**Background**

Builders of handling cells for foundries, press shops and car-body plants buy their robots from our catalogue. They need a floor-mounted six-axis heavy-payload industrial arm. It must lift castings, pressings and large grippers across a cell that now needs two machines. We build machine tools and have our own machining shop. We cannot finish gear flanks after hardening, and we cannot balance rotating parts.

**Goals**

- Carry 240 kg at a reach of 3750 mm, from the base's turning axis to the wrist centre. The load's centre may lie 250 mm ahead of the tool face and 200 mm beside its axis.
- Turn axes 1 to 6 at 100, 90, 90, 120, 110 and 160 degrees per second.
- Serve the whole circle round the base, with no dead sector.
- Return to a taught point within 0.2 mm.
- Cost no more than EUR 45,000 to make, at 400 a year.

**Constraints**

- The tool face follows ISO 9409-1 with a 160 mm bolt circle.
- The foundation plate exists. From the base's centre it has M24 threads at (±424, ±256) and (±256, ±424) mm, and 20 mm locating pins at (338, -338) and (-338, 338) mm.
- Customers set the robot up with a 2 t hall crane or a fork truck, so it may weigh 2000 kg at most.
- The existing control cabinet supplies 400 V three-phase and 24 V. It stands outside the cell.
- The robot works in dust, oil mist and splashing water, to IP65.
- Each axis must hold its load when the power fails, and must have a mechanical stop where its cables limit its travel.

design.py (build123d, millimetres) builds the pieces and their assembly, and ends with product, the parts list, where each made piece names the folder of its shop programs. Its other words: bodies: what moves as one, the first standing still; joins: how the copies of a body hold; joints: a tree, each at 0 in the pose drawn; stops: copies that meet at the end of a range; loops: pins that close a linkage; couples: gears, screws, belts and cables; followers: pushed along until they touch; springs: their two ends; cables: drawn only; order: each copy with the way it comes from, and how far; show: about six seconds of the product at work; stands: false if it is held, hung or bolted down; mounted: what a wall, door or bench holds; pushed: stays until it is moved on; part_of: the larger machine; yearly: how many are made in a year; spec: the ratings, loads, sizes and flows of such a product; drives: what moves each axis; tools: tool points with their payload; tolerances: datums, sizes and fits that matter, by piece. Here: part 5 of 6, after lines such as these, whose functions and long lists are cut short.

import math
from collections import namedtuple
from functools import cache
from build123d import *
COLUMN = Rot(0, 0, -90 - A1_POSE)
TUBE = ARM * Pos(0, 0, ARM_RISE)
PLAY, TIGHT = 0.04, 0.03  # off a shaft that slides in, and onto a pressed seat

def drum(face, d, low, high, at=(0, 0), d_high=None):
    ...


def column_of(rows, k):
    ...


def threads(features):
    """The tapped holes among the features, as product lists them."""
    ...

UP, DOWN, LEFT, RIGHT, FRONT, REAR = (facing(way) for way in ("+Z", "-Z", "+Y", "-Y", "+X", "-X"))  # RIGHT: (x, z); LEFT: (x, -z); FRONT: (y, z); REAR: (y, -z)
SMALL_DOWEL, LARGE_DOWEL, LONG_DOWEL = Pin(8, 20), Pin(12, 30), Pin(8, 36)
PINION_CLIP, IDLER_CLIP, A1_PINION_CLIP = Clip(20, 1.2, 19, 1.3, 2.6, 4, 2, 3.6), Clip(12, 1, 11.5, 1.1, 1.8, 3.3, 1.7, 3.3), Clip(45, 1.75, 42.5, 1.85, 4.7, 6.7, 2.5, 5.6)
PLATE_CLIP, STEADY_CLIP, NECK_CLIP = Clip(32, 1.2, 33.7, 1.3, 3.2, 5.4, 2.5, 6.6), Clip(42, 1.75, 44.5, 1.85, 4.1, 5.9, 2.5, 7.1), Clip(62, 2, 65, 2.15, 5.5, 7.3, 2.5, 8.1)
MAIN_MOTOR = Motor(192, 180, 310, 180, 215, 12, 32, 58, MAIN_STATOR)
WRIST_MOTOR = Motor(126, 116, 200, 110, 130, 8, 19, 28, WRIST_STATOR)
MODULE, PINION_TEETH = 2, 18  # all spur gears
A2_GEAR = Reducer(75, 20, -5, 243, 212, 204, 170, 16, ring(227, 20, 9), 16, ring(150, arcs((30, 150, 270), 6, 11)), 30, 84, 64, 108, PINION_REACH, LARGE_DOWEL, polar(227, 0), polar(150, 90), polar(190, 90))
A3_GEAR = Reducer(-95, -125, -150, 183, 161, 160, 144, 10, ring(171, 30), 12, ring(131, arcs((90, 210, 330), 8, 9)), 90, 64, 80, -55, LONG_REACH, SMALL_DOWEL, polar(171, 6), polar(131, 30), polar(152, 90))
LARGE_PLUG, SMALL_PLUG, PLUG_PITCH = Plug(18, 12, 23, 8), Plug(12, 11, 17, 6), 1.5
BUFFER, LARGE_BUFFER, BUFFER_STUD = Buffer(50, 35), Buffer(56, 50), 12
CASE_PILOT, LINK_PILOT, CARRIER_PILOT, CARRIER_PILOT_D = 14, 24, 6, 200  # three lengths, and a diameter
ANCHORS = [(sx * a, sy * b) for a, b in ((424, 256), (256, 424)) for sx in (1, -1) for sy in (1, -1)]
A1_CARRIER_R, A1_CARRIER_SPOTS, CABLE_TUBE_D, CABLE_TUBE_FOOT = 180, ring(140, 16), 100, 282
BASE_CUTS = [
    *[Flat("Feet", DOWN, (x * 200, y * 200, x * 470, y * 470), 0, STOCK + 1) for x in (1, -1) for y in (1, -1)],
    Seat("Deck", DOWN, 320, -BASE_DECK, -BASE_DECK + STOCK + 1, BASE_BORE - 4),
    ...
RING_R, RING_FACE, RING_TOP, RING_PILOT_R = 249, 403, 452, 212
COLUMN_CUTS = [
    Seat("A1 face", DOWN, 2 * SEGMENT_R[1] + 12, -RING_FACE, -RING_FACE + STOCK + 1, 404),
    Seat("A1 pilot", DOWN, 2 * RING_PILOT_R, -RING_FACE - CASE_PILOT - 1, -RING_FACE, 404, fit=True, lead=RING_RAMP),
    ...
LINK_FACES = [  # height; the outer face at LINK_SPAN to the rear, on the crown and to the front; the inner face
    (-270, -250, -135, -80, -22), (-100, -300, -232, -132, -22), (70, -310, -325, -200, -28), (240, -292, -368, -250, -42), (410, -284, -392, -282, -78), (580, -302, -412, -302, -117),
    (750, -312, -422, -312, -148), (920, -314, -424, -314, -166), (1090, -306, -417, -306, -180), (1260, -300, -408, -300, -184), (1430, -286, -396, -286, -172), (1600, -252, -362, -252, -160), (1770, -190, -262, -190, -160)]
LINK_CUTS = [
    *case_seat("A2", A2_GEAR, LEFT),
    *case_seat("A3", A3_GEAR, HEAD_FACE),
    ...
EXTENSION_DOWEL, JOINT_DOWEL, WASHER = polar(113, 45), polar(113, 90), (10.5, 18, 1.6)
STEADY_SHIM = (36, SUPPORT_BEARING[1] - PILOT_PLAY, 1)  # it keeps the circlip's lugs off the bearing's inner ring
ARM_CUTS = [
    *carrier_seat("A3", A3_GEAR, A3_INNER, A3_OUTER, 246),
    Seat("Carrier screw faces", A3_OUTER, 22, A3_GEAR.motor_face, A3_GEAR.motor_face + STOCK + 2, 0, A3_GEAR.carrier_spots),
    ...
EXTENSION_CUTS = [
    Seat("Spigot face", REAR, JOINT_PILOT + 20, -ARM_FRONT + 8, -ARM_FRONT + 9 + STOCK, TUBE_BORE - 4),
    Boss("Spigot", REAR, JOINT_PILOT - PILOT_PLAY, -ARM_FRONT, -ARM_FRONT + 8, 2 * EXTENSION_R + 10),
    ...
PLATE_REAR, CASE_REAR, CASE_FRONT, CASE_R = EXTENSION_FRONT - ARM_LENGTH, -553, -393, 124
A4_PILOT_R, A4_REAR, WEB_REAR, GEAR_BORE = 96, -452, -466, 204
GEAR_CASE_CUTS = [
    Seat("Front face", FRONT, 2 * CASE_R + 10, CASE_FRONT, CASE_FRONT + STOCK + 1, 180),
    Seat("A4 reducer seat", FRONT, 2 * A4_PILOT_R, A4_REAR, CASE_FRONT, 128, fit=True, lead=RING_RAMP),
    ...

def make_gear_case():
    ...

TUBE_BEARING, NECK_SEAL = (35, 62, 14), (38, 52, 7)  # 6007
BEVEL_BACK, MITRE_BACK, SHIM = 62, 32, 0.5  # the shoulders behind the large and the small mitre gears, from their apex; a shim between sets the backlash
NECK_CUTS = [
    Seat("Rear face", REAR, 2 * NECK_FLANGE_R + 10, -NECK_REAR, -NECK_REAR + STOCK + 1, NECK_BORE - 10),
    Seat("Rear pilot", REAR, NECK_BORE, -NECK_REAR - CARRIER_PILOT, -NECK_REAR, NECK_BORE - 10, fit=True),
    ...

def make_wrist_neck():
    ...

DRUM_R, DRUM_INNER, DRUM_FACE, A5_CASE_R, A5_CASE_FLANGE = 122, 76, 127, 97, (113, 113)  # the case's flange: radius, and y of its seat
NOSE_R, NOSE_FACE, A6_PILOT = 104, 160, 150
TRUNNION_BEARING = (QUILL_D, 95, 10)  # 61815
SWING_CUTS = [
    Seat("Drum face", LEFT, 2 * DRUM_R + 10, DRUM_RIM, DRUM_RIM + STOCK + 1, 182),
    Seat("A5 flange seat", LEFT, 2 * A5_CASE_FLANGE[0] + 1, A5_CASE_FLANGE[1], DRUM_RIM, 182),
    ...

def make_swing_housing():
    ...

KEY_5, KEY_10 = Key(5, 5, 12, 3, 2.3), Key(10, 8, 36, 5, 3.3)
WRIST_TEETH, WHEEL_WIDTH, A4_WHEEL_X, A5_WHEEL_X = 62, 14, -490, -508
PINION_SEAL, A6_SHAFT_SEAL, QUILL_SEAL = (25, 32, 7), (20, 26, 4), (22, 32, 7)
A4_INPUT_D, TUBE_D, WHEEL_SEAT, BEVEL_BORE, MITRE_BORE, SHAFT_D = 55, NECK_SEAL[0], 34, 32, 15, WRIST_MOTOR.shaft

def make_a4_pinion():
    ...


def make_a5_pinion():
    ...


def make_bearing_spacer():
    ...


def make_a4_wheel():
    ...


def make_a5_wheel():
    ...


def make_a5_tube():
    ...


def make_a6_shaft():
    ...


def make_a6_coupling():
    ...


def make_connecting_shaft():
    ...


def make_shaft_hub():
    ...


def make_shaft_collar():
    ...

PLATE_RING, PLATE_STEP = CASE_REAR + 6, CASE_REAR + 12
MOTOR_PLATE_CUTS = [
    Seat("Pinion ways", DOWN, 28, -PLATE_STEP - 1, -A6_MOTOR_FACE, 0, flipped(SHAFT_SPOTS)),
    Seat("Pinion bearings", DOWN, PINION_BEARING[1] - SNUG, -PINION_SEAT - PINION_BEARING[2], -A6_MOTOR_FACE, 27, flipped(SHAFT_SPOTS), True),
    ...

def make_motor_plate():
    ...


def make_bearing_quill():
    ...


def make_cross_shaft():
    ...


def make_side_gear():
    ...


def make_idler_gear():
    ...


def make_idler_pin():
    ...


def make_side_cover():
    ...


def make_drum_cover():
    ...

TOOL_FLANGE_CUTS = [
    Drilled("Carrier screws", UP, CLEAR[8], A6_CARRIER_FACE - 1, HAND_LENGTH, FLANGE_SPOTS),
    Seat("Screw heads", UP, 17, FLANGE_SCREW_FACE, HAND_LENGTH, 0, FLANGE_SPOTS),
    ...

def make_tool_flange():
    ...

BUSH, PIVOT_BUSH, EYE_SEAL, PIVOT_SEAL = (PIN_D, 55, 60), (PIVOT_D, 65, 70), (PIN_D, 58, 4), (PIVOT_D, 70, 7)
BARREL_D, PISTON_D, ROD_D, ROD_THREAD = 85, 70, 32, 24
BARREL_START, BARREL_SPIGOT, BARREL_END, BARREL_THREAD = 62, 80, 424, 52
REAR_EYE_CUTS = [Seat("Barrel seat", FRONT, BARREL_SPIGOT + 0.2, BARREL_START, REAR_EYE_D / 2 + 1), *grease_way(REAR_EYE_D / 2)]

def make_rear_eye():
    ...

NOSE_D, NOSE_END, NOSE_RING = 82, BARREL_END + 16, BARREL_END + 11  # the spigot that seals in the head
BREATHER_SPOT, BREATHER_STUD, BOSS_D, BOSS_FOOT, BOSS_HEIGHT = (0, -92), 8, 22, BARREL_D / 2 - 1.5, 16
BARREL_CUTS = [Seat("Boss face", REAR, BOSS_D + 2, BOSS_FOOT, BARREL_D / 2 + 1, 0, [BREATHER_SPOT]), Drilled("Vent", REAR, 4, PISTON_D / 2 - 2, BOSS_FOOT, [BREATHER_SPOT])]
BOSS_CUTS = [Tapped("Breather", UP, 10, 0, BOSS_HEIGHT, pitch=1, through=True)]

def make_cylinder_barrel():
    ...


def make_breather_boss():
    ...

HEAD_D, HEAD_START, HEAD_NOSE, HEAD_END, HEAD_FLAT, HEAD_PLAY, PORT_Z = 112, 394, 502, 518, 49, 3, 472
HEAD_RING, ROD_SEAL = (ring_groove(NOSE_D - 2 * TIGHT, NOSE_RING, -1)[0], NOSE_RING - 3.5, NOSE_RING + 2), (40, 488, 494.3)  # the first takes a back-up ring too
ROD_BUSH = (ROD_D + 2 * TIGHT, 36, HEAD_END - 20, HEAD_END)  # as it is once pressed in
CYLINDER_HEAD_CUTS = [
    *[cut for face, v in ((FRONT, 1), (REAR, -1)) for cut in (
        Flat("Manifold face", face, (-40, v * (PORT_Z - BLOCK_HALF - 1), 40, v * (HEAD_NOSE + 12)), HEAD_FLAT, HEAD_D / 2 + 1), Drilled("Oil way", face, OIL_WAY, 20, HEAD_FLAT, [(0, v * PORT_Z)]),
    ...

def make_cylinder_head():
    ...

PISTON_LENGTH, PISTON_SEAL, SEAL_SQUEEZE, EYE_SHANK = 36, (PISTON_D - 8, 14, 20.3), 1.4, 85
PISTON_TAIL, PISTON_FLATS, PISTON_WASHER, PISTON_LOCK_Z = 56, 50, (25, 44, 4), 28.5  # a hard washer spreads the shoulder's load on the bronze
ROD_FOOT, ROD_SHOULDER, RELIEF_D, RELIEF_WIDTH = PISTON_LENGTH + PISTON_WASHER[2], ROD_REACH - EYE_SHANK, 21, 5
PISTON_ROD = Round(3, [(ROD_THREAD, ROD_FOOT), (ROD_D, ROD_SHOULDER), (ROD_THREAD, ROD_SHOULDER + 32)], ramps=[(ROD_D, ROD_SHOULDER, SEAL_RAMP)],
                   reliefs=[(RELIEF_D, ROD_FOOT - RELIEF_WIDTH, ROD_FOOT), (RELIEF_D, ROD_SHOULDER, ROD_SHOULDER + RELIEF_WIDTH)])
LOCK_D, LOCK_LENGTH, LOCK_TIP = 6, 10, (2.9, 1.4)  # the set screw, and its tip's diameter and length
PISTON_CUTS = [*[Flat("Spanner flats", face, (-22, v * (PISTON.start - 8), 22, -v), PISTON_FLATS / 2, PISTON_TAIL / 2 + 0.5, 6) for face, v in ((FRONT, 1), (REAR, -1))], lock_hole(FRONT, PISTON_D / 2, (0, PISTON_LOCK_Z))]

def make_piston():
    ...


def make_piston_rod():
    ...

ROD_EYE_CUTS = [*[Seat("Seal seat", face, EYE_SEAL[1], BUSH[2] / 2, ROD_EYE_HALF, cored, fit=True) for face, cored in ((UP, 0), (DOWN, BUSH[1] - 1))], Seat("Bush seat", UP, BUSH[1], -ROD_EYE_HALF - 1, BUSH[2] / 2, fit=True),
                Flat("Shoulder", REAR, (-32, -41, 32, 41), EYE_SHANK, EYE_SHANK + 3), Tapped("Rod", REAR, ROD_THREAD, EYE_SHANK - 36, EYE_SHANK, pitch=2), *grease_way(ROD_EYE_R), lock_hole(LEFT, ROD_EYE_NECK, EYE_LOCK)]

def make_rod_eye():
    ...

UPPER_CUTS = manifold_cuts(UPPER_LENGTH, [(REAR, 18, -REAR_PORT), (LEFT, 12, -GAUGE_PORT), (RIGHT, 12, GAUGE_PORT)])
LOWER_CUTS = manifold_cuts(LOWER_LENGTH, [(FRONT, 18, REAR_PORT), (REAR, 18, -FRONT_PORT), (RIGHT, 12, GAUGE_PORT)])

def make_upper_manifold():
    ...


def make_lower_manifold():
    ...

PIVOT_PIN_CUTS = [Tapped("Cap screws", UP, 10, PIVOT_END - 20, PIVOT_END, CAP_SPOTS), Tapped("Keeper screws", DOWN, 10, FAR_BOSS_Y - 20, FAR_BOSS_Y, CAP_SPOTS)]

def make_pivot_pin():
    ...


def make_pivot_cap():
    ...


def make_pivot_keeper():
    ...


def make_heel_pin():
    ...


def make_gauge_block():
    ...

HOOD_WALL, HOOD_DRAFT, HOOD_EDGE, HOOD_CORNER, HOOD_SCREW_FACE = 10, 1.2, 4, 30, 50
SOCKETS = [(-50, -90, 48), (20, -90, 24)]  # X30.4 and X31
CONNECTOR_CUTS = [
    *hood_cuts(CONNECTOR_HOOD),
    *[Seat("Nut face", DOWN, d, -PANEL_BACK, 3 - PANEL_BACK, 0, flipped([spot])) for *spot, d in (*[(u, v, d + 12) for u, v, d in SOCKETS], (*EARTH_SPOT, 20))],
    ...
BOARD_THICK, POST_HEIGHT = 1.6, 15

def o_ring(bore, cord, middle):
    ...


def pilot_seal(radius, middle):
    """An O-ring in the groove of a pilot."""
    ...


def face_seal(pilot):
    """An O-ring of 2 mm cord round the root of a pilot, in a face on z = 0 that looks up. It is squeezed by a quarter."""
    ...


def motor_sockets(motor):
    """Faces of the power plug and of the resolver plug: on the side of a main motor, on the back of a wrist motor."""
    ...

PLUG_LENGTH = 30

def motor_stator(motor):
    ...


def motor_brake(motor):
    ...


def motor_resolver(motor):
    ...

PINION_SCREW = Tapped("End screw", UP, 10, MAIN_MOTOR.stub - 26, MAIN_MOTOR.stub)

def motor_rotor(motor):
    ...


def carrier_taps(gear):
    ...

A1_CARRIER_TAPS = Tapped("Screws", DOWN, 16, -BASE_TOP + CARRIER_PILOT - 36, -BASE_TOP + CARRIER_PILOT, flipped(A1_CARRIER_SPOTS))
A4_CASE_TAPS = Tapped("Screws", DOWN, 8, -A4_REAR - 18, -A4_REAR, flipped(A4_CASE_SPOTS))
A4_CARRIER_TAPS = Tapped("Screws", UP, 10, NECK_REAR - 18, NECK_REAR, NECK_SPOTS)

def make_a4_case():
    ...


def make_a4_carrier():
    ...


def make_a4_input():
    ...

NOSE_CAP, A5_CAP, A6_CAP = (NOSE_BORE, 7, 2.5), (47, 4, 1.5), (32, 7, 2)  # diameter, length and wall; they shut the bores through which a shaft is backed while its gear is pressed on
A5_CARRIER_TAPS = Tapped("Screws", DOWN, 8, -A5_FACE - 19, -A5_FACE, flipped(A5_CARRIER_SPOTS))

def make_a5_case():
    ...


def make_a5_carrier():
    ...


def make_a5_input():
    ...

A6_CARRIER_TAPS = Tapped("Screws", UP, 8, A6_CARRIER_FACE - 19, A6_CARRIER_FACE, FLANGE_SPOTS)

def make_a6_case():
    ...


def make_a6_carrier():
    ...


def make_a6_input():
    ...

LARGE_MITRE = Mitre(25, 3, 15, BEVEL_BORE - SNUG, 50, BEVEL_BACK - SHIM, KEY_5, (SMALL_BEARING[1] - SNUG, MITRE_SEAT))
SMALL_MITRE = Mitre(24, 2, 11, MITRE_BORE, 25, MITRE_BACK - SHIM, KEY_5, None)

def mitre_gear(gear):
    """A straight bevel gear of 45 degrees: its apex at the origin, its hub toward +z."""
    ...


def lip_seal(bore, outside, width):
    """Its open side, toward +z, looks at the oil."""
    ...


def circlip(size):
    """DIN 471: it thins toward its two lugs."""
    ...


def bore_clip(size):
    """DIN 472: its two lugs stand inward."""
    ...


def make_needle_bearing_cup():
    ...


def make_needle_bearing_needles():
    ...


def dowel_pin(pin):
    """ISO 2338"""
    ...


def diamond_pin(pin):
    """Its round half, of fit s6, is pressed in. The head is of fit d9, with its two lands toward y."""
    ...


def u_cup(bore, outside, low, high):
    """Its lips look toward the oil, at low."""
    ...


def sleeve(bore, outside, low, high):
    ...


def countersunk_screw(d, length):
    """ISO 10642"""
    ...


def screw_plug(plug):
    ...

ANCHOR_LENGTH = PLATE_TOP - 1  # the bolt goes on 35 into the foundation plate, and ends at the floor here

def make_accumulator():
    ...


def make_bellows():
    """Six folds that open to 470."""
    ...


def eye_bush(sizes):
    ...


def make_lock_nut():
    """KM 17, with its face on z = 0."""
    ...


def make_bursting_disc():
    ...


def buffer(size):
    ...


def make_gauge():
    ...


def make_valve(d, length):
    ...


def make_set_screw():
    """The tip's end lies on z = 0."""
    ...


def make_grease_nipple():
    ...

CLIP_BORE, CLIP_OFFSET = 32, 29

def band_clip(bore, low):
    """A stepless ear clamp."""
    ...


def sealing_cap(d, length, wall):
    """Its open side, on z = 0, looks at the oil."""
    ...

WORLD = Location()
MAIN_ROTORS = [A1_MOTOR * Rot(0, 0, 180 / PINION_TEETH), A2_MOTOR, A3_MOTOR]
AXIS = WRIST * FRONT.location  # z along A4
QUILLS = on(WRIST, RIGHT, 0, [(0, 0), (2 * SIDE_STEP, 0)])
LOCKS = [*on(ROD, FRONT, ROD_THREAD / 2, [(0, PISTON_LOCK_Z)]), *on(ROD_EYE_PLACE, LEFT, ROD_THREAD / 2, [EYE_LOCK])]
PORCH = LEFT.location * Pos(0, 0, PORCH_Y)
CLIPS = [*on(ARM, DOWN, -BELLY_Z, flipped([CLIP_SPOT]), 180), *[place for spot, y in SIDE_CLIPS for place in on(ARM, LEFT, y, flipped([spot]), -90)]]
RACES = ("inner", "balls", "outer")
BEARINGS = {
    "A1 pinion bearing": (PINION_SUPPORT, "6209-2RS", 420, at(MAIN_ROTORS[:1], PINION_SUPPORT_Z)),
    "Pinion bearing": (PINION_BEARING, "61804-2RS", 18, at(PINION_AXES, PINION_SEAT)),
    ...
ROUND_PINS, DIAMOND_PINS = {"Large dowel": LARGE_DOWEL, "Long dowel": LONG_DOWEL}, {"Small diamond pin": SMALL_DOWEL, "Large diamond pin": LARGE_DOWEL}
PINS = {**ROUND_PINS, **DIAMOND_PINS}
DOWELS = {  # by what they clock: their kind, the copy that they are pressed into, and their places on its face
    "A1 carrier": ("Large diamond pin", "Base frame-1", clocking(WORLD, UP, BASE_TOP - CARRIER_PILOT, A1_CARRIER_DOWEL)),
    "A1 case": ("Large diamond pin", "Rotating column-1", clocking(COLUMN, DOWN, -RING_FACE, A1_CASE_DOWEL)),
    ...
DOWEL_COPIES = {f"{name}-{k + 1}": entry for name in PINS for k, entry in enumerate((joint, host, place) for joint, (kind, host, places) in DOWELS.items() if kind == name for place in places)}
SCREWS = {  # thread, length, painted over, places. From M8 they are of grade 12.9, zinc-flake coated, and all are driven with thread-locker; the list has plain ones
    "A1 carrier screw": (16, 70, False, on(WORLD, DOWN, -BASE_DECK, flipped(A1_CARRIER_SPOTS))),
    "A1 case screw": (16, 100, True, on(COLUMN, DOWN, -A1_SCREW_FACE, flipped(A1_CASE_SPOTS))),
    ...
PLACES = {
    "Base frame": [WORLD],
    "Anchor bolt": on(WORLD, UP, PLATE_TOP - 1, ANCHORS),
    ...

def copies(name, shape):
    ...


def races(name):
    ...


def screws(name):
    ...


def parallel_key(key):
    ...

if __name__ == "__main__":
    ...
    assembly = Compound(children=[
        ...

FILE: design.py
        *copies("Wrist motor stator", motor_stator(WRIST_MOTOR)),  # Wrist motor stator
        *copies("Wrist motor brake", motor_brake(WRIST_MOTOR)),  # Wrist motor brake
        *copies("Wrist motor resolver", motor_resolver(WRIST_MOTOR)),  # Wrist motor resolver
        *copies("Wrist motor rotor", motor_rotor(WRIST_MOTOR)),  # Wrist motor rotor
        *copies("Connecting shaft", make_connecting_shaft()),  # Connecting shaft
        *copies("Shaft hub", make_shaft_hub()),  # Shaft hub
        *copies("A4 pinion", make_a4_pinion()),  # A4 pinion
        *copies("A5 pinion", make_a5_pinion()),  # A5 pinion
        *copies("Shaft collar", make_shaft_collar()),  # Shaft collar
        *copies("Steady shim", sleeve(*STEADY_SHIM[:2], 0, STEADY_SHIM[2])),  # Steady shim
        *copies("Steady circlip", bore_clip(STEADY_CLIP)),  # Steady circlip
        *copies("Bearing spacer", make_bearing_spacer()),  # Bearing spacer
        *copies("Pinion circlip", circlip(PINION_CLIP)),  # Pinion circlip
        *copies("Plate circlip", bore_clip(PLATE_CLIP)),  # Plate circlip
        *copies("Needle bearing cup", make_needle_bearing_cup()),  # Needle bearing cup
        *copies("Needle bearing needles", make_needle_bearing_needles()),  # Needle bearing needles
        *copies("Pinion seal", lip_seal(*PINION_SEAL)),  # Pinion seal
        *copies("Motor plate", make_motor_plate()),  # Motor plate
        *copies("Plate O-ring", pilot_seal(GEAR_BORE / 2, PLATE_RING)),  # Plate O-ring
        *copies("Gear case", make_gear_case()),  # Gear case
        *copies("A4 wheel", make_a4_wheel()),  # A4 wheel
        *copies("A5 wheel", make_a5_wheel()),  # A5 wheel
        *copies("A4 case", make_a4_case()),  # A4 case
        *copies("A4 carrier", make_a4_carrier()),  # A4 carrier
        *copies("A4 input", make_a4_input()),  # A4 input
        *copies("Wrist neck", make_wrist_neck()),  # Wrist neck
        *copies("Nose cap", sealing_cap(*NOSE_CAP)),  # Nose cap
        *copies("Neck seal", lip_seal(*NECK_SEAL)),  # Neck seal
        *copies("Neck circlip", bore_clip(NECK_CLIP)),  # Neck circlip
        *copies("A6 shaft seal", lip_seal(*A6_SHAFT_SEAL)),  # A6 shaft seal
        *copies("Gauge block", make_gauge_block()),  # Gauge block
        *copies("A5 tube", make_a5_tube()),  # A5 tube
        *copies("A6 shaft", make_a6_shaft()),  # A6 shaft
        *copies("A6 coupling", make_a6_coupling()),  # A6 coupling
        *copies("Large mitre gear", mitre_gear(LARGE_MITRE)),  # Large mitre gear
        *copies("Small mitre gear", mitre_gear(SMALL_MITRE)),  # Small mitre gear
        *copies("Large shim", sleeve(BEVEL_BORE + 0.1, 42, 0, SHIM)),  # Large shim
        *copies("Small shim", sleeve(MITRE_BORE + 0.1, 21, 0, SHIM)),  # Small shim
        *copies("A5 case", make_a5_case()),  # A5 case
        *copies("A5 carrier", make_a5_carrier()),  # A5 carrier
        *copies("A5 input", make_a5_input()),  # A5 input
        *copies("A5 cap", sealing_cap(*A5_CAP)),  # A5 cap
        *copies("Swing housing", make_swing_housing()),  # Swing housing
        *copies("Drum cover", make_drum_cover()),  # Drum cover
        *copies("Bearing quill", make_bearing_quill()),  # Bearing quill
        *copies("Trunnion seal", lip_seal(*TRUNNION_BEARING)),  # Trunnion seal
        *copies("Quill seal", lip_seal(*QUILL_SEAL)),  # Quill seal
        *copies("Cross shaft", make_cross_shaft()),  # Cross shaft
        *copies("Side gear", make_side_gear()),  # Side gear
        *copies("Idler gear", make_idler_gear()),  # Idler gear
        *copies("Idler pin", make_idler_pin()),  # Idler pin
        *copies("Idler circlip", circlip(IDLER_CLIP)),  # Idler circlip
        *copies("Side cover", make_side_cover()),  # Side cover
        *copies("Cover screw", countersunk_screw(5, 16)),  # Cover screw
        *copies("A6 case", make_a6_case()),  # A6 case
        *copies("A6 carrier", make_a6_carrier()),  # A6 carrier
        *copies("A6 input", make_a6_input()),  # A6 input
        *copies("A6 cap", sealing_cap(*A6_CAP)),  # A6 cap
        *copies("Tool flange", make_tool_flange()),  # Tool flange
        *copies("Key", parallel_key(KEY_5)),  # Key
        *copies("A1 O-ring", pilot_seal(RING_PILOT_R, RING_FACE + 7)),  # A1 O-ring
        *copies("A2 O-ring", pilot_seal(A2_GEAR.pilot, A2_GEAR.face - 7)),  # A2 O-ring
        *copies("A3 O-ring", pilot_seal(A3_GEAR.pilot, A3_GEAR.face - 7)),  # A3 O-ring
        *copies("A4 O-ring", pilot_seal(A4_PILOT_R, CASE_FRONT - 10)),  # A4 O-ring
        *copies("A5 O-ring", pilot_seal(A5_CASE_R, A5_CASE_FLANGE[1] - 8)),  # A5 O-ring
        *copies("A6 O-ring", pilot_seal(A6_PILOT / 2, NOSE_FACE - 4)),  # A6 O-ring
        *copies("Main face O-ring", face_seal(MAIN_MOTOR.pilot)),  # Main face O-ring
        *copies("Carrier O-ring", face_seal(CARRIER_PILOT_D)),  # Carrier O-ring
        *copies("Wrist face O-ring", face_seal(WRIST_MOTOR.pilot)),  # Wrist face O-ring
        *copies("Oil plug", screw_plug(LARGE_PLUG)),  # Oil plug
        *copies("Wrist plug", screw_plug(SMALL_PLUG)),  # Wrist plug
        *copies("Buffer", buffer(BUFFER)),  # Buffer
        *copies("Large buffer", buffer(LARGE_BUFFER)),  # Large buffer
        *copies("Rear eye", make_rear_eye()),  # Rear eye
        *copies("Cylinder barrel", make_cylinder_barrel()),  # Cylinder barrel
        *copies("Cylinder head", make_cylinder_head()),  # Cylinder head
        *copies("Lock nut", make_lock_nut()),  # Lock nut
        *copies("Upper manifold", make_upper_manifold()),  # Upper manifold
        *copies("Lower manifold", make_lower_manifold()),  # Lower manifold
        *copies("Manifold O-ring", o_ring(10, 2, HEAD_FLAT + 0.5)),  # Manifold O-ring
        *copies("Accumulator", make_accumulator()),  # Accumulator
        *copies("Fill valve", make_valve(12, 11)),  # Fill valve
        *copies("Pressure gauge", make_gauge()),  # Pressure gauge
        *copies("Bursting disc", make_bursting_disc()),  # Bursting disc
        *copies("Port plug", screw_plug(SMALL_PLUG)),  # Port plug
        *copies("Breather boss", make_breather_boss()),  # Breather boss
        *copies("Breather", make_valve(10, BREATHER_STUD)),  # Breather
        *copies("Grease nipple", make_grease_nipple()),  # Grease nipple
        *copies("Bellows", make_bellows()),  # Bellows
        *copies("Bellows clip", band_clip(76, HEAD_NOSE + 3)),  # Bellows clip
        *copies("Head O-ring", o_ring(HEAD_RING[0] - 6, 3, NOSE_RING)),  # Head O-ring
        *copies("Back-up ring", sleeve(NOSE_D - 2 * TIGHT, HEAD_RING[0], HEAD_RING[1], NOSE_RING - 2)),  # Back-up ring
        *copies("Rod bush", sleeve(*ROD_BUSH)),  # Rod bush
        *copies("Rod seal", u_cup(ROD_D - SEAL_SQUEEZE, *ROD_SEAL)),  # Rod seal
        *copies("Piston rod", make_piston_rod()),  # Piston rod
        *copies("Piston", make_piston()),  # Piston
        *copies("Piston seal", sleeve(PISTON_SEAL[0], PISTON_D + SEAL_SQUEEZE, *PISTON_SEAL[1:])),  # Piston seal
        *copies("Piston washer", sleeve(*PISTON_WASHER[:2], 0, PISTON_WASHER[2])),  # Piston washer
        *copies("Set screw", make_set_screw()),  # Set screw
        *copies("Set screw tip", drum(UP, LOCK_TIP[0], 0, 2 * LOCK_TIP[1])),  # Set screw tip
        *copies("Rod eye", make_rod_eye()),  # Rod eye
        *copies("Eye bush", eye_bush(BUSH)),  # Eye bush
        *copies("Eye seal", lip_seal(*EYE_SEAL)),  # Eye seal
        *copies("Pivot bush", eye_bush(PIVOT_BUSH)),  # Pivot bush
        *copies("Pivot seal", lip_seal(*PIVOT_SEAL)),  # Pivot seal
        *copies("Pivot pin", make_pivot_pin()),  # Pivot pin
        *copies("Pivot cap", make_pivot_cap()),  # Pivot cap
        *copies("Heel pin", make_heel_pin()),  # Heel pin
        *copies("Pivot keeper", make_pivot_keeper()),  # Pivot keeper
        *copies("Extension washer", sleeve(*WASHER[:2], 0, WASHER[2])),  # Extension washer
        *copies("Cap washer", sleeve(*WASHER[:2], 0, WASHER[2])),  # Cap washer
        *copies("Small diamond pin", diamond_pin(SMALL_DOWEL)),  # Small diamond pin
        *copies("Large diamond pin", diamond_pin(LARGE_DOWEL)),  # Large diamond pin
        *copies("Large dowel", dowel_pin(LARGE_DOWEL)),  # Large dowel
        *copies("Long dowel", dowel_pin(LONG_DOWEL)),  # Long dowel
        *races("A1 pinion bearing inner"),  # A1 pinion bearing inner
        *races("A1 pinion bearing balls"),  # A1 pinion bearing balls
        *races("A1 pinion bearing outer"),  # A1 pinion bearing outer
        *races("Pinion bearing inner"),  # Pinion bearing inner
        *races("Pinion bearing balls"),  # Pinion bearing balls
        *races("Pinion bearing outer"),  # Pinion bearing outer
        *races("Support bearing inner"),  # Support bearing inner
        *races("Support bearing balls"),  # Support bearing balls
        *races("Support bearing outer"),  # Support bearing outer
        *races("Tube front bearing inner"),  # Tube front bearing inner
        *races("Tube front bearing balls"),  # Tube front bearing balls
        *races("Tube front bearing outer"),  # Tube front bearing outer
        *races("Shaft bearing inner"),  # Shaft bearing inner
        *races("Shaft bearing balls"),  # Shaft bearing balls
        *races("Shaft bearing outer"),  # Shaft bearing outer
        *races("Idler bearing inner"),  # Idler bearing inner
        *races("Idler bearing balls"),  # Idler bearing balls
        *races("Idler bearing outer"),  # Idler bearing outer
        *races("Trunnion bearing inner"),  # Trunnion bearing inner
        *races("Trunnion bearing balls"),  # Trunnion bearing balls
        *races("Trunnion bearing outer"),  # Trunnion bearing outer
        *screws("A1 carrier screw"),  # A1 carrier screw
        *screws("A1 case screw"),  # A1 case screw
        *screws("Segment screw"),  # Segment screw
        *screws("A2 case screw"),  # A2 case screw
        *screws("A2 carrier screw"),  # A2 carrier screw
        *screws("A3 case screw"),  # A3 case screw
        *screws("A3 carrier screw"),  # A3 carrier screw
        *screws("Main motor screw"),  # Main motor screw
        *screws("Pinion screw"),  # Pinion screw
        *screws("Extension screw"),  # Extension screw
        *screws("Wrist screw"),  # Wrist screw
        *screws("Wrist motor screw"),  # Wrist motor screw
        *screws("Plate screw"),  # Plate screw
        *screws("A4 case screw"),  # A4 case screw
        *screws("Neck screw"),  # Neck screw
        *screws("A5 carrier screw"),  # A5 carrier screw
        *screws("A5 case screw"),  # A5 case screw
        *screws("Quill screw"),  # Quill screw
        *screws("A6 case screw"),  # A6 case screw
        *screws("Flange screw"),  # Flange screw
        *screws("Gauge screw"),  # Gauge screw
        *screws("Pivot screw"),  # Pivot screw
        *screws("Pin screw"),  # Pin screw
        *screws("Upper manifold screw"),  # Upper manifold screw
        *screws("Lower manifold screw"),  # Lower manifold screw
        *screws("Bracket screw"),  # Bracket screw
        *screws("Hood screw"),  # Hood screw
        *screws("Socket screw"),  # Socket screw
        *screws("Box screw"),  # Box screw
        *screws("Board screw"),  # Board screw
        *screws("Earth screw"),  # Earth screw
    ])


# ---------------------------------------------------------------- the product
ORANGE, BLACK, GROUND = "#e2621c paint", "#1b1b1d paint", "ground steel"
IRON, CAST_ALLOY, ALLOY, BRONZE = "ductile iron", "aluminium A356", "aluminium 6061-T6", "phosphor bronze"
TEMPERED, CASE_STEEL, C45, S355 = "alloy steel 42CrMo4", "case-hardening steel 16MnCr5", "steel C45", "structural steel S355"


def every(*names):
    return [f"{name}-{k + 1}" for name in names for k in range(len(PLACES[name]))]


def some(name, *numbers):
    return [f"{name}-{k}" for k in numbers]


def four(name, k):
    return some(name, *range(4 * k - 3, 4 * k + 1))


def point(frame, *xyz):
    return [round(v, 4) for v in (frame * Pos(*xyz)).position]


def way(frame, *xyz):
    return [round(v, 7) for v in ((frame * Pos(*xyz)).position - frame.position).normalized()]


def made(name, material, finish, cuts=(), more=()):
    return {name: {"folder": name.lower().replace(" ", "_"), "material": material, "finish": finish, "threads": [*threads(cuts), *more]}}


def bought(name, sold_as, finish, grams=None, material="steel", tapped=(), **more):
    return {name: {"bought": sold_as, "material": material, "finish": finish, **({"grams": grams} if grams else {}), **({"threads": list(tapped)} if tapped else {}), **more}}


def thread(d, pitch, start, end, male=True):
    return {"male": male, "d": d, "pitch": pitch, "from": [0, 0, start], "to": [0, 0, end]}


def unit(prefix, sold_as, *parts):
    return {name: entry for part, finish, grams, *taps in parts for name, entry in bought(f"{prefix} {part}", sold_as, finish, grams, tapped=threads(taps)).items()}


def motor(kind, k):
    return [f"{kind} motor {part}-{k}" for part in ("housing", "stator", "brake", "resolver")]


def both(bearing, *numbers):
    return [f"{bearing} {race}-{k}" for k in numbers for race in RACES]


def hinge(name, parent, moves, frame, axis=(0, 0, 1), height=0, **more):
    return {"name": name, "type": "hinge", "on": parent, "moves": moves, "at": point(frame, 0, 0, height), "axis": way(frame, *axis), **more}


def couple(follows, drive, ratio, follower, driver, **more):
    return {"follows": follows, "drive": drive, "ratio": ratio, "between": [follower, driver], **more}


def put(names, frame=None, direction=None, travel=None, **more):
    return {"put": [names] if isinstance(names, str) else names, **({"from": way(frame, *direction), "travel": travel} if frame else {}), **more}


def moves(frame, *legs):
    return [[length * v for v in way(frame, *toward)] for length, toward in legs]


def group(name, *steps):
    return {"group": name, "steps": list(steps)}


def each(name, travel, *numbers):
    """Steps that put copies in, each along its own z."""
    return [put(f"{name}-{k}", PLACES[name][k - 1], PLUS_Z, travel) for k in numbers or range(1, len(PLACES[name]) + 1)]


def drive_in(name, *numbers):
    """A step that drives a set of screws."""
    names = some(name, *numbers) if numbers else every(name)
    return put(names, PLACES[name][numbers[0] - 1 if numbers else 0], PLUS_Z, SCREWS[name][1] + 2)


def slip_in(name, frame, side, *numbers):
    """Screws and washers that come in from the side, before they are driven."""
    return put(some(name, *numbers), path=[*moves(PLACES[name][0], (SCREWS.get(name, (0, 0))[1] + 5, PLUS_Z)), *moves(frame, (170, side))])


def round_the_tube(name, passes=1):
    return [slip_in(name, TUBE, side, *range(first + k, last + 1, passes)) for side, first, last in ((PLUS_Y, 1, 6), (MINUS_Y, 7, 12), (PLUS_Z, 13, 16), (MINUS_Z, 17, 20)) for k in range(passes)]


def key_in(k):
    return put(f"Key-{k}", PLACES["Key"][k - 1], PLUS_X, 10)


def lock(k):
    return put([f"Set screw-{k}", f"Set screw tip-{k}"], LOCKS[k - 1], PLUS_Z, 30)


def dowels(*joints):
    return [copy for copy, (joint, *_) in DOWEL_COPIES.items() if joint in joints]


def pin_in(joint):
    kind, _, places = DOWELS[joint]
    return put(dowels(joint), places[0], PLUS_Z, PINS[kind].length)


def stretch_on(*rings):
    return [put(ring, in_place="opened") for ring in rings]


def wrist_drive(k, travel):
    return [group(f"wrist motor {k}", put([*motor("Wrist", k), f"Wrist motor rotor-{k}"]), *stretch_on(f"Wrist face O-ring-{k}")), put(f"@wrist motor {k}", AXIS, MINUS_Z, travel), drive_in("Wrist motor screw", *range(4 * k - 3, 4 * k + 1))]


def earth(k):
    return [*each("Earth lug", 12, k), drive_in("Box screw", k)]


def main_drive(k):
    frame = MAIN_ROTORS[k - 1]
    bearing = [put(both("A1 pinion bearing", 1), frame, PLUS_Z, 70), *each("A1 pinion circlip", 50)] if k == 1 else []
    return [group(f"motor {k}", put([*motor("Main", k), f"Main motor rotor-{k}"]), *stretch_on(f"Main face O-ring-{k}"), put(MAIN_PINIONS[k - 1], frame, PLUS_Z, 60), *bearing, *each("Pinion screw", 190, k)),
            put(f"@motor {k}", frame, MINUS_Z, 230), drive_in("Main motor screw", *range(4 * k - 3, 4 * k + 1))]


def quill_group(k):
    frame, first = QUILLS[k - 1], 2 * k
    seal, trunnion = (each("Quill seal", 35), [put(both("Trunnion bearing", 1), frame, MINUS_Z, 70), put("Trunnion seal-1", frame, MINUS_Z, 60)]) if k == 1 else ([], [])
    return group(f"quill {k}", put(f"Bearing quill-{k}"), *seal, put(f"Cross shaft-{k}", frame, PLUS_Z, 90), put(both("Shaft bearing", first), frame, MINUS_Z, 30), put(both("Shaft bearing", first + 1), frame, PLUS_Z, 32),
                 put(f"Small shim-{k + 1}", frame, MINUS_Z, 20), key_in(k + 3), put(f"Small mitre gear-{k + 1}", frame, MINUS_Z, 20), key_in(k + 5), *trunnion)


def along(body, frame, *places):
    """Stations of a cable on one body: each a place, or a place and the way that it heads there."""
    return [(body, Vector(point(frame, *place[0])), Vector(way(frame, *place[1]))) if isinstance(place[0], tuple) else (body, Vector(point(frame, *place)), None) for place in places]


def smooth(stations):
    """Where no way is given, a cable heads evenly between the station before and the one after."""
    legs = [(b[1] - a[1]).normalized() for a, b in zip(stations, stations[1:])]
    return [(body, place, heading or sum(legs[max(k - 1, 0) : k + 1], Vector()).normalized()) for k, (body, place, heading) in enumerate(stations)]


def beside(stations, offset):
    """The stations of one lead in a bundle, at this offset from its middle."""
    across, shifted = Vector(0, 0.6, 0.8), []
    for body, place, heading in smooth(stations):
        across = (across - heading * across.dot(heading)).normalized()
        shifted.append((body, place + across * offset[0] + heading.cross(across) * offset[1], heading))
    return shifted


def backward(stations):
    return [(body, place, heading and -heading) for body, place, heading in stations[::-1]]


def cable(d, stations, finish="black rubber"):
    return {"d": d, "finish": finish, "through": [[body, [round(v, 2) for v in place], [round(v, 4) for v in heading]] for body, place, heading in smooth(stations)]}


def link_middle(z):
    return (column_of(LINK_FACES, 2)(z) + column_of(LINK_FACES, 4)(z)) / 2


def in_clip(k, heading):
    return along("arm", CLIPS[k], *[((CLIP_OFFSET, y * heading[1], CLIP_BORE / 2 + 3), heading) for y in (-14, 14)])


def plug(body, motors, sizes, k, socket):
    """A lead's last station, in a motor's plug."""
    return along(body, motors[k] * motor_sockets(sizes)[socket].location, ((0, 0, PLUG_LENGTH), MINUS_Z))


PLUS_X, MINUS_X, PLUS_Y, MINUS_Y, PLUS_Z, MINUS_Z = (1, 0, 0), (-1, 0, 0), (0, 1, 0), (0, -1, 0), (0, 0, 1), (0, 0, -1)
A1_PINS, A4_RATIO, A5_RATIO, A6_RATIO = 32, 65, 65, 141
WRIST_STEP, MAIN_PINIONS = WRIST_TEETH / PINION_TEETH, every("Main pinion", "A3 pinion")
MAIN_TORQUE, WRIST_TORQUE, OVERLOAD, EFFICIENCY = 45, 11, 2.7, 0.82  # N m at standstill
REDUCER_TORQUE, REDUCER_OVERLOAD = {"A1": 7000, "A2": 11000, "A3": 9000, "A4": 1800, "A5": 1800, "A6": 1200}, 2.5  # N m


def drive(joint, kind, k, ratio, speed, **more):
    """It gives what its motor gives through the gearing, or what its reducer bears if that is less."""
    geared, borne = (MAIN_TORQUE if kind == "Main" else WRIST_TORQUE) * ratio * EFFICIENCY, REDUCER_TORQUE[joint]
    rated, peak = min(geared, borne), min(geared * OVERLOAD, borne * REDUCER_OVERLOAD)
    return {"joint": joint, "by": [f"{kind} motor stator-{k}", f"{kind} motor rotor-{k}"], "rated": round(rated, -1), "peak": round(peak, -2), "speed": speed, "brake": True, **more}


MAIN_SERVO, WRIST_SERVO = "AC servo motor 400 V 9.4 kW, 45 Nm, 4500 rpm, with 24 V brake and resolver", "AC servo motor 400 V 2.9 kW, 11 Nm, 4500 rpm, with 24 V brake and resolver"
LOCK_SCREW = "set screw with brass tip M6 x 10, socket 3"
PIECES = [
    made("Base frame", IRON, BLACK, BASE_CUTS), made("Rotating column", IRON, ORANGE, COLUMN_CUTS), made("Link arm", IRON, ORANGE, LINK_CUTS), made("Arm", IRON, ORANGE, ARM_CUTS),
    made("Arm extension", CAST_ALLOY, ORANGE, EXTENSION_CUTS), made("Gear case", IRON, ORANGE, GEAR_CASE_CUTS), made("Wrist neck", IRON, ORANGE, NECK_CUTS), made("Swing housing", IRON, ORANGE, SWING_CUTS),
    made("Motor plate", ALLOY, ORANGE, MOTOR_PLATE_CUTS), made("Drum cover", C45, ORANGE), made("Side cover", ALLOY, ORANGE), made("Tool flange", TEMPERED, "blackened steel", TOOL_FLANGE_CUTS),
    made("Cable tube", C45, GROUND), made("Bearing quill", C45, GROUND), made("Idler pin", TEMPERED, GROUND), made("Bearing spacer", S355, GROUND),

    made("Connecting shaft", S355, "steel"), made("Shaft collar", S355, "steel"), made("Shaft hub", CASE_STEEL, "steel"), made("A6 coupling", CASE_STEEL, "blackened steel"),
    made("Stop segment", TEMPERED, ORANGE), made("Pawl", TEMPERED, "blackened steel"), made("Pawl pin", TEMPERED, GROUND), made("Gauge block", S355, "zinc steel"), made("Clamp plate", S355, "zinc steel"), made("Pivot keeper", S355, "zinc steel"),
    *[made(name, CASE_STEEL, GROUND) for name in ("Main pinion", "A3 pinion", "A4 pinion", "A5 pinion", "A4 wheel", "A5 wheel", "Side gear", "Idler gear")],
    *[made(name, TEMPERED, GROUND) for name in ("A5 tube", "A6 shaft", "Cross shaft")],
    made("Rear eye", S355, BLACK, REAR_EYE_CUTS), made("Cylinder barrel", S355, BLACK, BARREL_CUTS, [thread(BARREL_D, 2, BARREL_END, BARREL_END - BARREL_THREAD)]),
    made("Cylinder head", S355, BLACK, CYLINDER_HEAD_CUTS, [thread(BARREL_D, 2, HEAD_START, BARREL_END + HEAD_PLAY - 5, False)]), made("Upper manifold", S355, BLACK, UPPER_CUTS), made("Lower manifold", S355, BLACK, LOWER_CUTS),
    made("Breather boss", S355, BLACK, BOSS_CUTS), made("Piston", BRONZE, "bronze", PISTON_CUTS, [thread(ROD_THREAD, 2, PISTON_LENGTH, 0, False)]), made("Rod eye", TEMPERED, BLACK, ROD_EYE_CUTS),
    made("Piston rod", TEMPERED, "chrome", (), [thread(ROD_THREAD, 2, PISTON_ROD.start, ROD_FOOT - RELIEF_WIDTH), thread(ROD_THREAD, 2, ROD_SHOULDER + 32, ROD_SHOULDER + RELIEF_WIDTH)]),
    made("Pivot pin", TEMPERED, GROUND, PIVOT_PIN_CUTS), made("Pivot cap", C45, BLACK), made("Heel pin", TEMPERED, "blackened steel"),
    made("Connector box", CAST_ALLOY, BLACK, CONNECTOR_CUTS), made("Converter box", CAST_ALLOY, BLACK), made("Harness bracket", S355, "zinc steel"), made("Resolver board", "FR4", "green"),
    unit("Main motor", MAIN_SERVO, ("housing", BLACK, 8600), ("stator", "copper", 14400), ("rotor", GROUND, 13800, PINION_SCREW), ("brake", "zinc steel", 3400), ("resolver", "brass", 500)),
    unit("Wrist motor", WRIST_SERVO, ("housing", BLACK, 2900), ("stator", "copper", 3800), ("rotor", GROUND, 2200), ("brake", "zinc steel", 900), ("resolver", "brass", 200)),
    unit("A1", f"hollow cycloidal reducer {REDUCER_TORQUE['A1']} Nm with main bearings, seal and centre gear", ("case", ORANGE, 52000), ("carrier", GROUND, 58000, A1_CARRIER_TAPS), ("centre gear", GROUND, 11000)),
    unit("A2", f"cycloidal reducer {REDUCER_TORQUE['A2']} Nm with main bearings and seal", ("case", ORANGE, 54000), ("carrier", GROUND, 74000, carrier_taps(A2_GEAR)), ("crankshaft", GROUND, 3600)),
    unit("A3", f"cycloidal reducer {REDUCER_TORQUE['A3']} Nm with main bearings and seal", ("case", ORANGE, 23000), ("carrier", GROUND, 70000, carrier_taps(A3_GEAR)), ("crankshaft", GROUND, 3000)),
    unit("A4", f"hollow cycloidal reducer {REDUCER_TORQUE['A4']} Nm, {A4_RATIO}:1, with main bearings and seal", ("case", ORANGE, 8200, A4_CASE_TAPS), ("carrier", GROUND, 9000, A4_CARRIER_TAPS), ("input", GROUND, 1600)),
    unit("A5", f"cycloidal reducer {REDUCER_TORQUE['A5']} Nm, {A5_RATIO}:1, with main bearings and seal", ("case", ORANGE, 7000), ("carrier", ORANGE, 9500, A5_CARRIER_TAPS), ("input", GROUND, 950)),
    unit("A6", f"cycloidal reducer {REDUCER_TORQUE['A6']} Nm, {A6_RATIO}:1, with main bearings and seal", ("case", ORANGE, 5500), ("carrier", ORANGE, 7200, A6_CARRIER_TAPS), ("input", GROUND, 260)),
    *[unit(name, f"deep-groove ball bearing {number}", *[(race, GROUND, round(grams * share, 1)) for race, share in zip(RACES, (0.3, 0.25, 0.45))]) for name, (_, number, grams, _) in BEARINGS.items()],
    *[{name: {"bought": f"ISO4762 M{d}x{length}", "finish": ORANGE if painted else "blackened steel" if name == "Flange screw" else "zinc steel"}} for name, (d, length, painted, _) in SCREWS.items()],
    {"Cover screw": {"bought": "ISO10642 M5x16", "finish": ORANGE}, "Earth nut": {"bought": "ISO4032 M8"}},
    bought("Anchor bolt", "hexagon bolt M24 x 65, 8.8, with captive washer", "zinc steel", 390, tapped=[thread(24, 3, 0, -ANCHOR_LENGTH)], hosted=True),
    *[{name: {"bought": f"ISO2338 {pin.d}x{pin.length}"}} for name, pin in ROUND_PINS.items()],
    *[bought(name, f"diamond locating pin {pin.d} x {pin.length}, hardened, shank s6, head d9", GROUND) for name, pin in DIAMOND_PINS.items()],
    unit("Needle bearing", "drawn cup needle bearing HK1412, 14 x 20 x 12", ("cup", "bright steel", 5.8), ("needles", "bright steel", 4.7)),
    *[bought(name, f"mitre gear m{gear.module}, {gear.count} teeth, case-hardened, bore {gear.bore:.0f} with keyway", GROUND) for name, gear in (("Large mitre gear", LARGE_MITRE), ("Small mitre gear", SMALL_MITRE))],
    bought("Large shim", "shim ring 32 x 42 x 0.5 to DIN 988", "bright steel"), bought("Small shim", "shim ring 15 x 21 x 0.5 to DIN 988", "bright steel"), bought("Steady shim", "shim ring 36 x 42 x 1, steel", "bright steel"),
    *[bought(name, "hardened washer 10.5 x 18 x 1.6, 300 HV", finish) for name, finish in (("Extension washer", ORANGE), ("Cap washer", "zinc steel"))],
    bought("Piston washer", "hardened washer 25 x 44 x 4, 300 HV", "blackened steel"),
    bought("Set screw", LOCK_SCREW, "blackened steel", 1.23, tapped=[thread(LOCK_D, 1, LOCK_TIP[1], LOCK_LENGTH)]), bought("Set screw tip", LOCK_SCREW, "brass", 0.16, "brass"),
    bought("Key", "round-ended key 5 x 5 x 12 to DIN 6885", "bright steel", material=C45),
    *[bought(name, f"retaining clip for a {clip.d} mm {'shaft, to DIN 471' if clip.groove < clip.d else 'bore, to DIN 472'}", "blackened spring steel", material="spring steel", flexible=True) for name, clip in (
        ("A1 pinion circlip", A1_PINION_CLIP), ("Pinion circlip", PINION_CLIP), ("Idler circlip", IDLER_CLIP), ("Steady circlip", STEADY_CLIP), ("Plate circlip", PLATE_CLIP), ("Neck circlip", NECK_CLIP))],
    *[bought(name, "rotary shaft seal {} x {} x {}, type A, nbr".format(*sizes), "black rubber", grams, "rubber") for name, sizes, grams in (
        ("Trunnion seal", TRUNNION_BEARING, 58), ("Neck seal", NECK_SEAL, 14), ("Eye seal", EYE_SEAL, 5), ("Pivot seal", PIVOT_SEAL, 15))],
    *[bought(name, "rotary shaft seal {} x {} x {}, type A, fkm".format(*sizes), "black rubber", grams, "rubber") for name, sizes, grams in (
        ("Pinion seal", PINION_SEAL, 5), ("A6 shaft seal", A6_SHAFT_SEAL, 2), ("Quill seal", QUILL_SEAL, 7))],  # on the shafts that pass 3600 rpm
    bought("Tube seal", "rotary shaft seal 100 x 120 x 12, type AS with dust lip, nbr", "black rubber", 91, "rubber"), bought("Nose cap", "sealing cap 65 x 7, nbr on steel", ORANGE, 30, "rubber"),
    bought("A5 cap", "sealing cap 47 x 4, nbr on steel", "black rubber", 10, "rubber"),
    bought("A6 cap", "sealing cap 32 x 7, nbr on steel", "black rubber", 7, "rubber"),
    *[bought(f"A{k + 1} O-ring", f"O-ring {2 * r - 5:g} x 3, FKM", "black rubber", material="rubber FKM") for k, r in enumerate((RING_PILOT_R, A2_GEAR.pilot, A3_GEAR.pilot, A4_PILOT_R, A5_CASE_R, A6_PILOT / 2))],
    *[bought(f"{name} O-ring", f"O-ring {bore} x {cord}, FKM", "black rubber", material="rubber FKM") for name, bore, cord in (
        ("Tube", CABLE_TUBE_D - 5, 3), ("Plate", GEAR_BORE - 5, 3), ("Head", NOSE_D - 1, 3), ("Main face", MAIN_MOTOR.pilot + 2, 2), ("Carrier", CARRIER_PILOT_D + 2, 2), ("Wrist face", WRIST_MOTOR.pilot + 2, 2))],
    bought("Connector O-ring", "O-ring 260 x 3, EPDM", "black rubber", material="rubber EPDM"), bought("Converter O-ring", "O-ring 195 x 3, EPDM", "black rubber", material="rubber EPDM"),
    bought("Earth seal", "bonded seal M8, 8.7 x 14 x 1, nitrile, 400 bar", "zinc steel", 0.55),
    # The side cover, the quills and the arm's flanges are closed with flange sealant, which is no piece here
    bought("Rod seal", "hydraulic rod seal 32 x 40 x 6.3, 400 bar, NBR", "black rubber", material="rubber NBR"), bought("Piston seal", "hydraulic piston seal 70 x 62 x 6.3, 400 bar, NBR", "black rubber", material="rubber NBR"),
    bought("Manifold O-ring", "O-ring 10 x 2, FKM 90 Shore A", "black rubber", material="rubber FKM"), bought("Back-up ring", "back-up ring 82 x 2.4 x 1.5, NBR 90 Shore A", "black rubber", material="rubber NBR"),
    *[bought(name, sold_as, finish, grams, tapped=[thread(size.d, PLUG_PITCH, 0, -length)]) for name, sold_as, finish, grams, size, length in (
        ("Oil plug", "magnetic screw plug DIN908 M18x1.5 with sealing ring", ORANGE, 32, LARGE_PLUG, 12), ("Wrist plug", "magnetic screw plug DIN908 M12x1.5 with sealing ring", ORANGE, 14, SMALL_PLUG, 11),
        ("Drain plug", "magnetic taper plug DIN906 M18x1.5", BLACK, 18, LARGE_PLUG, 10), ("Port plug", "screw plug DIN908 M12x1.5 with sealing ring", BLACK, 14, SMALL_PLUG, 11),
        ("Bursting disc", "bursting disc 350 bar in a screw plug M12x1.5 with sealing ring", "zinc steel", 30, SMALL_PLUG, 11))],
    *[bought(name, f"polyurethane buffer {size.d} x {size.length}, 90 Shore A, on a steel plate with an M12 stud", "#e2621c plastic", grams, "rubber", [thread(BUFFER_STUD, 1.75, 0, -BUFFER_STUD)])
      for name, size, grams in (("Buffer", BUFFER, 130), ("Large buffer", LARGE_BUFFER, 210))],
    bought("Accumulator", "diaphragm accumulator 0.95 l, 350 bar, M18x1.5 with sealing ring", BLACK, 3300, tapped=[thread(18, 1.5, 0, -13)]), bought("Lock nut", "slotted ring nut KM 17, M85x2", BLACK, 440, tapped=[thread(BARREL_D, 2, 0, -16, False)]),
    bought("Fill valve", "hydraulic test and fill coupling 400 bar, M12x1.5 with sealing ring and cap", "zinc steel", 60, tapped=[thread(12, 1.5, 0, -11)]), bought("Breather", "breather filter M10x1", "zinc steel", 35, tapped=[thread(10, 1, 0, -BREATHER_STUD)]),
    bought("Pressure gauge", "pressure gauge 50, 0 to 400 bar, back entry M12x1.5 with sealing ring", "stainless steel", 130, tapped=[thread(12, 1.5, 0, -11)]), bought("Grease nipple", "grease nipple DIN 71412 M6", "zinc steel", 4, tapped=[thread(6, 1, 0, -6)]),
    bought("Bellows", "rod bellows 70 / 32 x 130, 120 to 470 long", "black rubber", material="rubber NBR"), bought("Eye bush", "wrapped bush 50 x 55 x 60, steel-backed POM, with grease hole", "bronze", 190),
    bought("Pivot bush", "wrapped bush 60 x 65 x 70, steel-backed POM, with grease hole", "bronze", 260), bought("Rod bush", "wrapped bush 32 x 36 x 20, steel-backed PTFE", "bronze", 31), bought("Earth lug", "tubular cable lug M6, tinned copper", "tin", 7, "copper"),
    *[bought(name, sold_as, "black rubber", material="rubber EPDM") for name, sold_as in (
        ("Conduit bush", "slit conduit grommet NW 36 for a 94 opening"), ("Lead bush", "slit cable grommet with two holes for a 56 opening"), ("Box grommet", "slit cable entry insert 84 x 34 with seven holes"), ("Edge guard", "pipe end guard for an 86 bore"),
        ("Porch insert", "slit cable entry insert 190 x 142 with eight holes"), ("Clamp bush", "slit cable entry insert with eight holes for a 76 opening"), ("Arm grommet", "slit cable grommet with two holes for a 40 opening"))],
    bought("Conduit holder", "conduit holder NW 36 with foot", "black plastic", 260, "PA6"), bought("Cable clip", "P-clip 32 with rubber liner", "zinc steel", 36),
    bought("Board post", "hexagon standoff M4 x 15, male and female", "brass", 5, "brass", [thread(4, 0.7, 0, -7), thread(4, 0.7, POST_HEIGHT, POST_HEIGHT - 9, False)]),
    bought("Main socket", "bulkhead socket size 48B with gasket, IP65: earth, ten poles of 1000 V 100 A for 10 to 35 mm2, six of 16 A", "zinc steel", 1250),
    bought("Motor socket", "round panel socket with gasket, IP65, keyed: twelve poles of 630 V 25 A for 1.5 mm2, six for brakes", "zinc steel", 280, tapped=[thread(48, 1.5, 0, -26)]),
    bought("Data socket", "round panel socket with gasket, IP65, keyed: four poles for data and 24 V", "zinc steel", 60, tapped=[thread(24, 1.5, 0, -26)]),
    *[bought(f"{name} socket nut", f"ring nut M{d}x1.5", "zinc steel", grams, tapped=[thread(d, 1.5, -HOOD_WALL, -HOOD_WALL - 6, False)]) for name, (*_, d), grams in zip(("Motor", "Data"), SOCKETS, (35, 18))],
    bought("Bellows clip", "stepless ear clamp 76", "stainless steel", 12),
]

BODIES = {
    "base": ["Base frame-1"],
    "pawl": ["Pawl-1"],
    "column": [*every("Rotating column", "A1 case", "A1 O-ring", "A1 case screw", "Stop segment", "Segment screw", "Tube seal", "Converter box", "Converter O-ring", "Board post", "Resolver board", "Board screw", "A2 carrier", "A2 carrier screw", "Pivot pin", "Pivot cap", "Pivot keeper", "Pivot screw"),
               *every("Conduit bush", "Lead bush", "Box grommet", "Clamp plate", "Clamp bush", "Large buffer", "A1 pinion bearing outer", "A1 pinion bearing balls"), *some("Main face O-ring", 1, 2), "Carrier O-ring-1", "Earth lug-2",
               *motor("Main", 1), *motor("Main", 2), *four("Main motor screw", 1), *four("Main motor screw", 2), *four("Hood screw", 2), *some("Box screw", 2, 9, 10), *some("Oil plug", 1, 2), *some("Pin screw", 3, 4), *every("Cap washer"),
               *dowels("A1 case", "Stop segment", "A2 carrier")],
    "link arm": [*every("Link arm", "A2 case", "A2 O-ring", "A2 case screw", "A3 case", "A3 O-ring", "A3 case screw", "Harness bracket", "Heel pin"), *some("Pin screw", 1, 2), *some("Bracket screw", 1, 2), *some("Oil plug", 3, 4, 5, 6),
                 *some("Buffer", 3, 4), "Earth lug-3", *some("Box screw", 3, 8), *dowels("A2 case", "A3 case")],
    "arm": [*every("Arm", "A3 carrier", "A3 carrier screw", "Conduit holder", "Cable clip", "Arm grommet", "Arm extension", "Extension screw", "Wrist screw", "Wrist motor screw", "Motor plate", "Plate screw", "Gear case", "A4 case", "A4 O-ring",
                   "A4 case screw", "Pinion bearing outer", "Pinion seal", "Plate O-ring", "Support bearing outer", "Steady shim", "Steady circlip", "Bearing spacer", "Plate circlip", "Needle bearing cup"),
            *motor("Main", 3), *four("Main motor screw", 3), *[c for k in (1, 2, 3) for c in motor("Wrist", k)], *some("Bracket screw", 3, 4), *some("Oil plug", 7, 8, 9), *every("Extension washer"),
            *some("Box screw", 4, 5, 6, 7), "Earth lug-4", "Main face O-ring-3", "Carrier O-ring-2", *some("Wrist face O-ring", 1, 2, 3), "Pinion bearing balls-1", "Needle bearing needles-1", *some("Support bearing balls", 1, 2),
            *dowels("A3 carrier", "Arm extension", "Motor plate", "Gear case")],
    "neck": [*every("Wrist neck", "A4 carrier", "Neck screw", "Nose cap", "Neck seal", "Neck circlip", "Quill seal", "Gauge block", "Gauge screw", "A5 carrier", "A5 carrier screw", "Tube front bearing outer", "Trunnion bearing inner", "Trunnion bearing balls"),
             "Bearing quill-1", *four("Quill screw", 1), *some("Shaft bearing outer", 2, 3), *some("Wrist face O-ring", 4, 5), *some("Wrist plug", 1, 2), *dowels("A4 carrier", "A5 carrier")],
    "hand": [*every("Swing housing", "A5 case", "A5 cap", "A5 O-ring", "A5 case screw", "Drum cover", "Trunnion bearing outer", "Trunnion seal", "Idler pin", "Idler circlip", "Idler bearing inner", "Idler bearing balls", "Side cover", "Cover screw", "A6 case", "A6 O-ring", "A6 case screw"),
             "Bearing quill-2", *four("Quill screw", 2), *some("Shaft bearing outer", 4, 5), *some("Shaft bearing balls", 4, 5), *some("Wrist plug", 3, 4), *dowels("A5 case", "A6 case")],
    "flange": [*every("Tool flange", "A6 carrier", "A6 cap", "Flange screw"), *dowels("Tool flange")],
    "A1 centre gear": ["A1 centre gear-1"],
    **{f"A{k} rotor": [f"Main motor rotor-{k}", MAIN_PINIONS[k - 1], f"Pinion screw-{k}", *every("A1 pinion bearing inner", "A1 pinion circlip") * (k == 1)] for k in (1, 2, 3)},
    **{f"A{axis} crank {k}": [f"A{axis} crankshaft-{k}"] for axis in (2, 3) for k in (1, 2, 3)},
    **{f"A{k + 3} rotor": [f"Wrist motor rotor-{k}", f"Connecting shaft-{k}", f"Shaft collar-{k}", f"A{k + 3} pinion-1", f"Pinion circlip-{k}", f"Support bearing inner-{k + 1}", *some("Shaft hub", 2 * k - 1, 2 * k), f"Pinion bearing inner-{k}"] for k in (1, 2)},
    "A4 input": ["A4 input-1", "A4 wheel-1"],
    "A5 tube": [*every("A5 tube", "A5 wheel", "A6 shaft seal", "Tube front bearing inner", "Tube front bearing balls"), "Support bearing inner-1", *some("Key", 1, 2), "Large mitre gear-1", "Large shim-1", "Shaft bearing outer-1"],
    "A5 input": ["A5 input-1", "Large mitre gear-2", "Large shim-2", "Key-8"],
    "A6 rotor": ["Wrist motor rotor-3", "A6 coupling-1", "A6 shaft-1", "Key-3", "Small mitre gear-1", "Small shim-1", "Shaft bearing inner-1"],
    **{f"cross shaft {k}": [f"Cross shaft-{k}", f"Side gear-{k}", f"Small mitre gear-{k + 1}", f"Small shim-{k + 1}", *some("Key", k + 3, k + 5), *some("Shaft bearing inner", 2 * k, 2 * k + 1)] for k in (1, 2)},
    "A5 rotor balls": ["Pinion bearing balls-2", "Needle bearing needles-2", "Support bearing balls-3"],
    "cross shaft balls": some("Shaft bearing balls", 2, 3),
    "A6 shaft balls": some("Shaft bearing balls", 1),
    "idler": ["Idler gear-1", "Idler bearing outer-1"],
    "A6 input": ["A6 input-1", "Small mitre gear-4", "Small shim-4", "Key-9"],
    "cylinder": [*every("Rear eye", "Cylinder barrel", "Cylinder head", "Lock nut", "Upper manifold", "Lower manifold", "Manifold O-ring", "Upper manifold screw", "Lower manifold screw", "Accumulator", "Fill valve", "Pressure gauge", "Bursting disc",
                        "Port plug", "Breather boss", "Breather", "Bellows", "Bellows clip", "Head O-ring", "Back-up ring", "Rod bush", "Rod seal", "Pivot bush", "Pivot seal"), "Grease nipple-1"],
    "rod": [*every("Piston rod", "Piston", "Piston washer", "Piston seal", "Set screw", "Set screw tip", "Rod eye", "Eye bush", "Eye seal"), "Grease nipple-2"],
}

PRESSED = [
    *[(copy, host) for host, names in {
        "Base frame-1": ("Cable tube", "Edge guard", "Porch insert", "Pawl pin"), "Rotating column-1": ("Tube seal", "Conduit bush", "Lead bush", "Box grommet"), "Clamp plate-1": ("Clamp bush",), "Arm-1": ("Arm grommet",),
        "Main pinion-1": ("A1 pinion bearing inner",), "Motor plate-1": ("Pinion seal", "Pinion bearing outer"), "Gear case-1": ("Needle bearing cup",), "A5 tube-1": ("A5 wheel", "A6 shaft seal"),
        "Wrist neck-1": ("Nose cap", "Tube front bearing outer"), "Bearing quill-1": ("Trunnion bearing inner", "Quill seal"), "Swing housing-1": ("Trunnion bearing outer", "Trunnion seal", "Idler pin"),
        "A5 case-1": ("A5 cap",), "A6 carrier-1": ("A6 cap",), "Rear eye-1": ("Pivot bush", "Pivot seal"), "Rod eye-1": ("Eye bush", "Eye seal"), "Cylinder head-1": ("Bellows", "Rod bush")}.items() for copy in every(*names)],
    *[(copy, host) for copy, (_, host, _) in DOWEL_COPIES.items()],
    *[pair for k in (1, 2) for pair in ((f"Support bearing outer-{k + 1}", "Arm-1"), (f"Support bearing inner-{k + 1}", f"Connecting shaft-{k}"))],
    ("A4 wheel-1", "A4 input-1"), ("Large mitre gear-1", "A5 tube-1"), ("Large mitre gear-2", "A5 input-1"), ("Small mitre gear-1", "A6 shaft-1"), ("Small mitre gear-4", "A6 input-1"),
    ("Support bearing outer-1", "Motor plate-1"), ("Support bearing inner-1", "A5 tube-1"), ("Shaft bearing outer-1", "Large mitre gear-1"), ("Idler bearing outer-1", "Idler gear-1"),
    ("Neck seal-1", "Wrist neck-1"), ("Neck seal-2", "A4 carrier-1"),
    *[(f"Shaft bearing outer-{k}", f"Bearing quill-{k // 2}") for k in (2, 3, 4, 5)],
    *[(hub, f"Cross shaft-{k}") for k in (1, 2) for hub in (f"Side gear-{k}", f"Small mitre gear-{k + 1}")],
]
SNAPPED = [("A1 pinion circlip-1", "Main pinion-1"), ("Idler circlip-1", "Idler pin-1"), ("Neck circlip-1", "Wrist neck-1"),
           *[pair for k in (1, 2) for pair in ((f"Pinion circlip-{k}", f"A{k + 3} pinion-1"), (f"Plate circlip-{k}", "Motor plate-1"), (f"Steady circlip-{k}", "Arm-1"))]]

ORDER = [
    put("Base frame-1"),
    group("cable tube", put("Cable tube-1"), *stretch_on("Tube O-ring-1")), put("@cable tube", WORLD, PLUS_Z, 40), *each("Edge guard", 16), *each("Drain plug", 16), *each("Porch insert", 20), pin_in("A1 carrier"),
    *each("Buffer", 16, 1, 2), put("Pawl-1", WORLD, PLUS_Z, 70), *each("Pawl pin", 84),
    group("A1 reducer", put(every("A1 carrier", "A1 case", "A1 centre gear")), *stretch_on("A1 O-ring-1", "Main face O-ring-4")),
    group("connector box", put("Connector box-1"), put(every("Main socket", "Motor socket", "Data socket"), PORCH, PLUS_Z, 30), drive_in("Socket screw"), put(every("Motor socket nut", "Data socket nut"), PORCH, MINUS_Z, 90),
          *each("Earth seal", 80), drive_in("Earth screw"), *each("Earth nut", 30), put("Connector O-ring-1", PORCH, MINUS_Z, 6)),
    *earth(1), put("@connector box", PORCH, PLUS_Z, 30), put(some("Hood screw", 1, 2, 3, 4), PORCH, PLUS_Z, 100),
    group("column", put("Rotating column-1"), put("Tube seal-1", WORLD, MINUS_Z, 90), *each("Oil plug", 16, 1, 2), *each("Large buffer", 16), *each("Conduit bush", 50), *each("Lead bush", 24), pin_in("A1 case"), pin_in("A2 carrier"),
          put("@A1 reducer", WORLD, MINUS_Z, 40), drive_in("A1 case screw"), pin_in("Stop segment"), put("Stop segment-1", WORLD, MINUS_Z, 100), drive_in("Segment screw")),
    put("@column", WORLD, PLUS_Z, 200), drive_in("A1 carrier screw"), *[put(f"Anchor bolt-{k + 1}", path=[[0, 0, 60], [*spot, 0]]) for k, spot in enumerate(ANCHORS)],
    group("clamp", put("Clamp plate-1"), *each("Clamp bush", 24)), put("@clamp", path=moves(COLUMN, (22, PLUS_Z), (24, PLUS_X), (76, PLUS_Z), (110, MINUS_X), (320, PLUS_Z))), drive_in("Box screw", 9, 10), *earth(2), *main_drive(1),
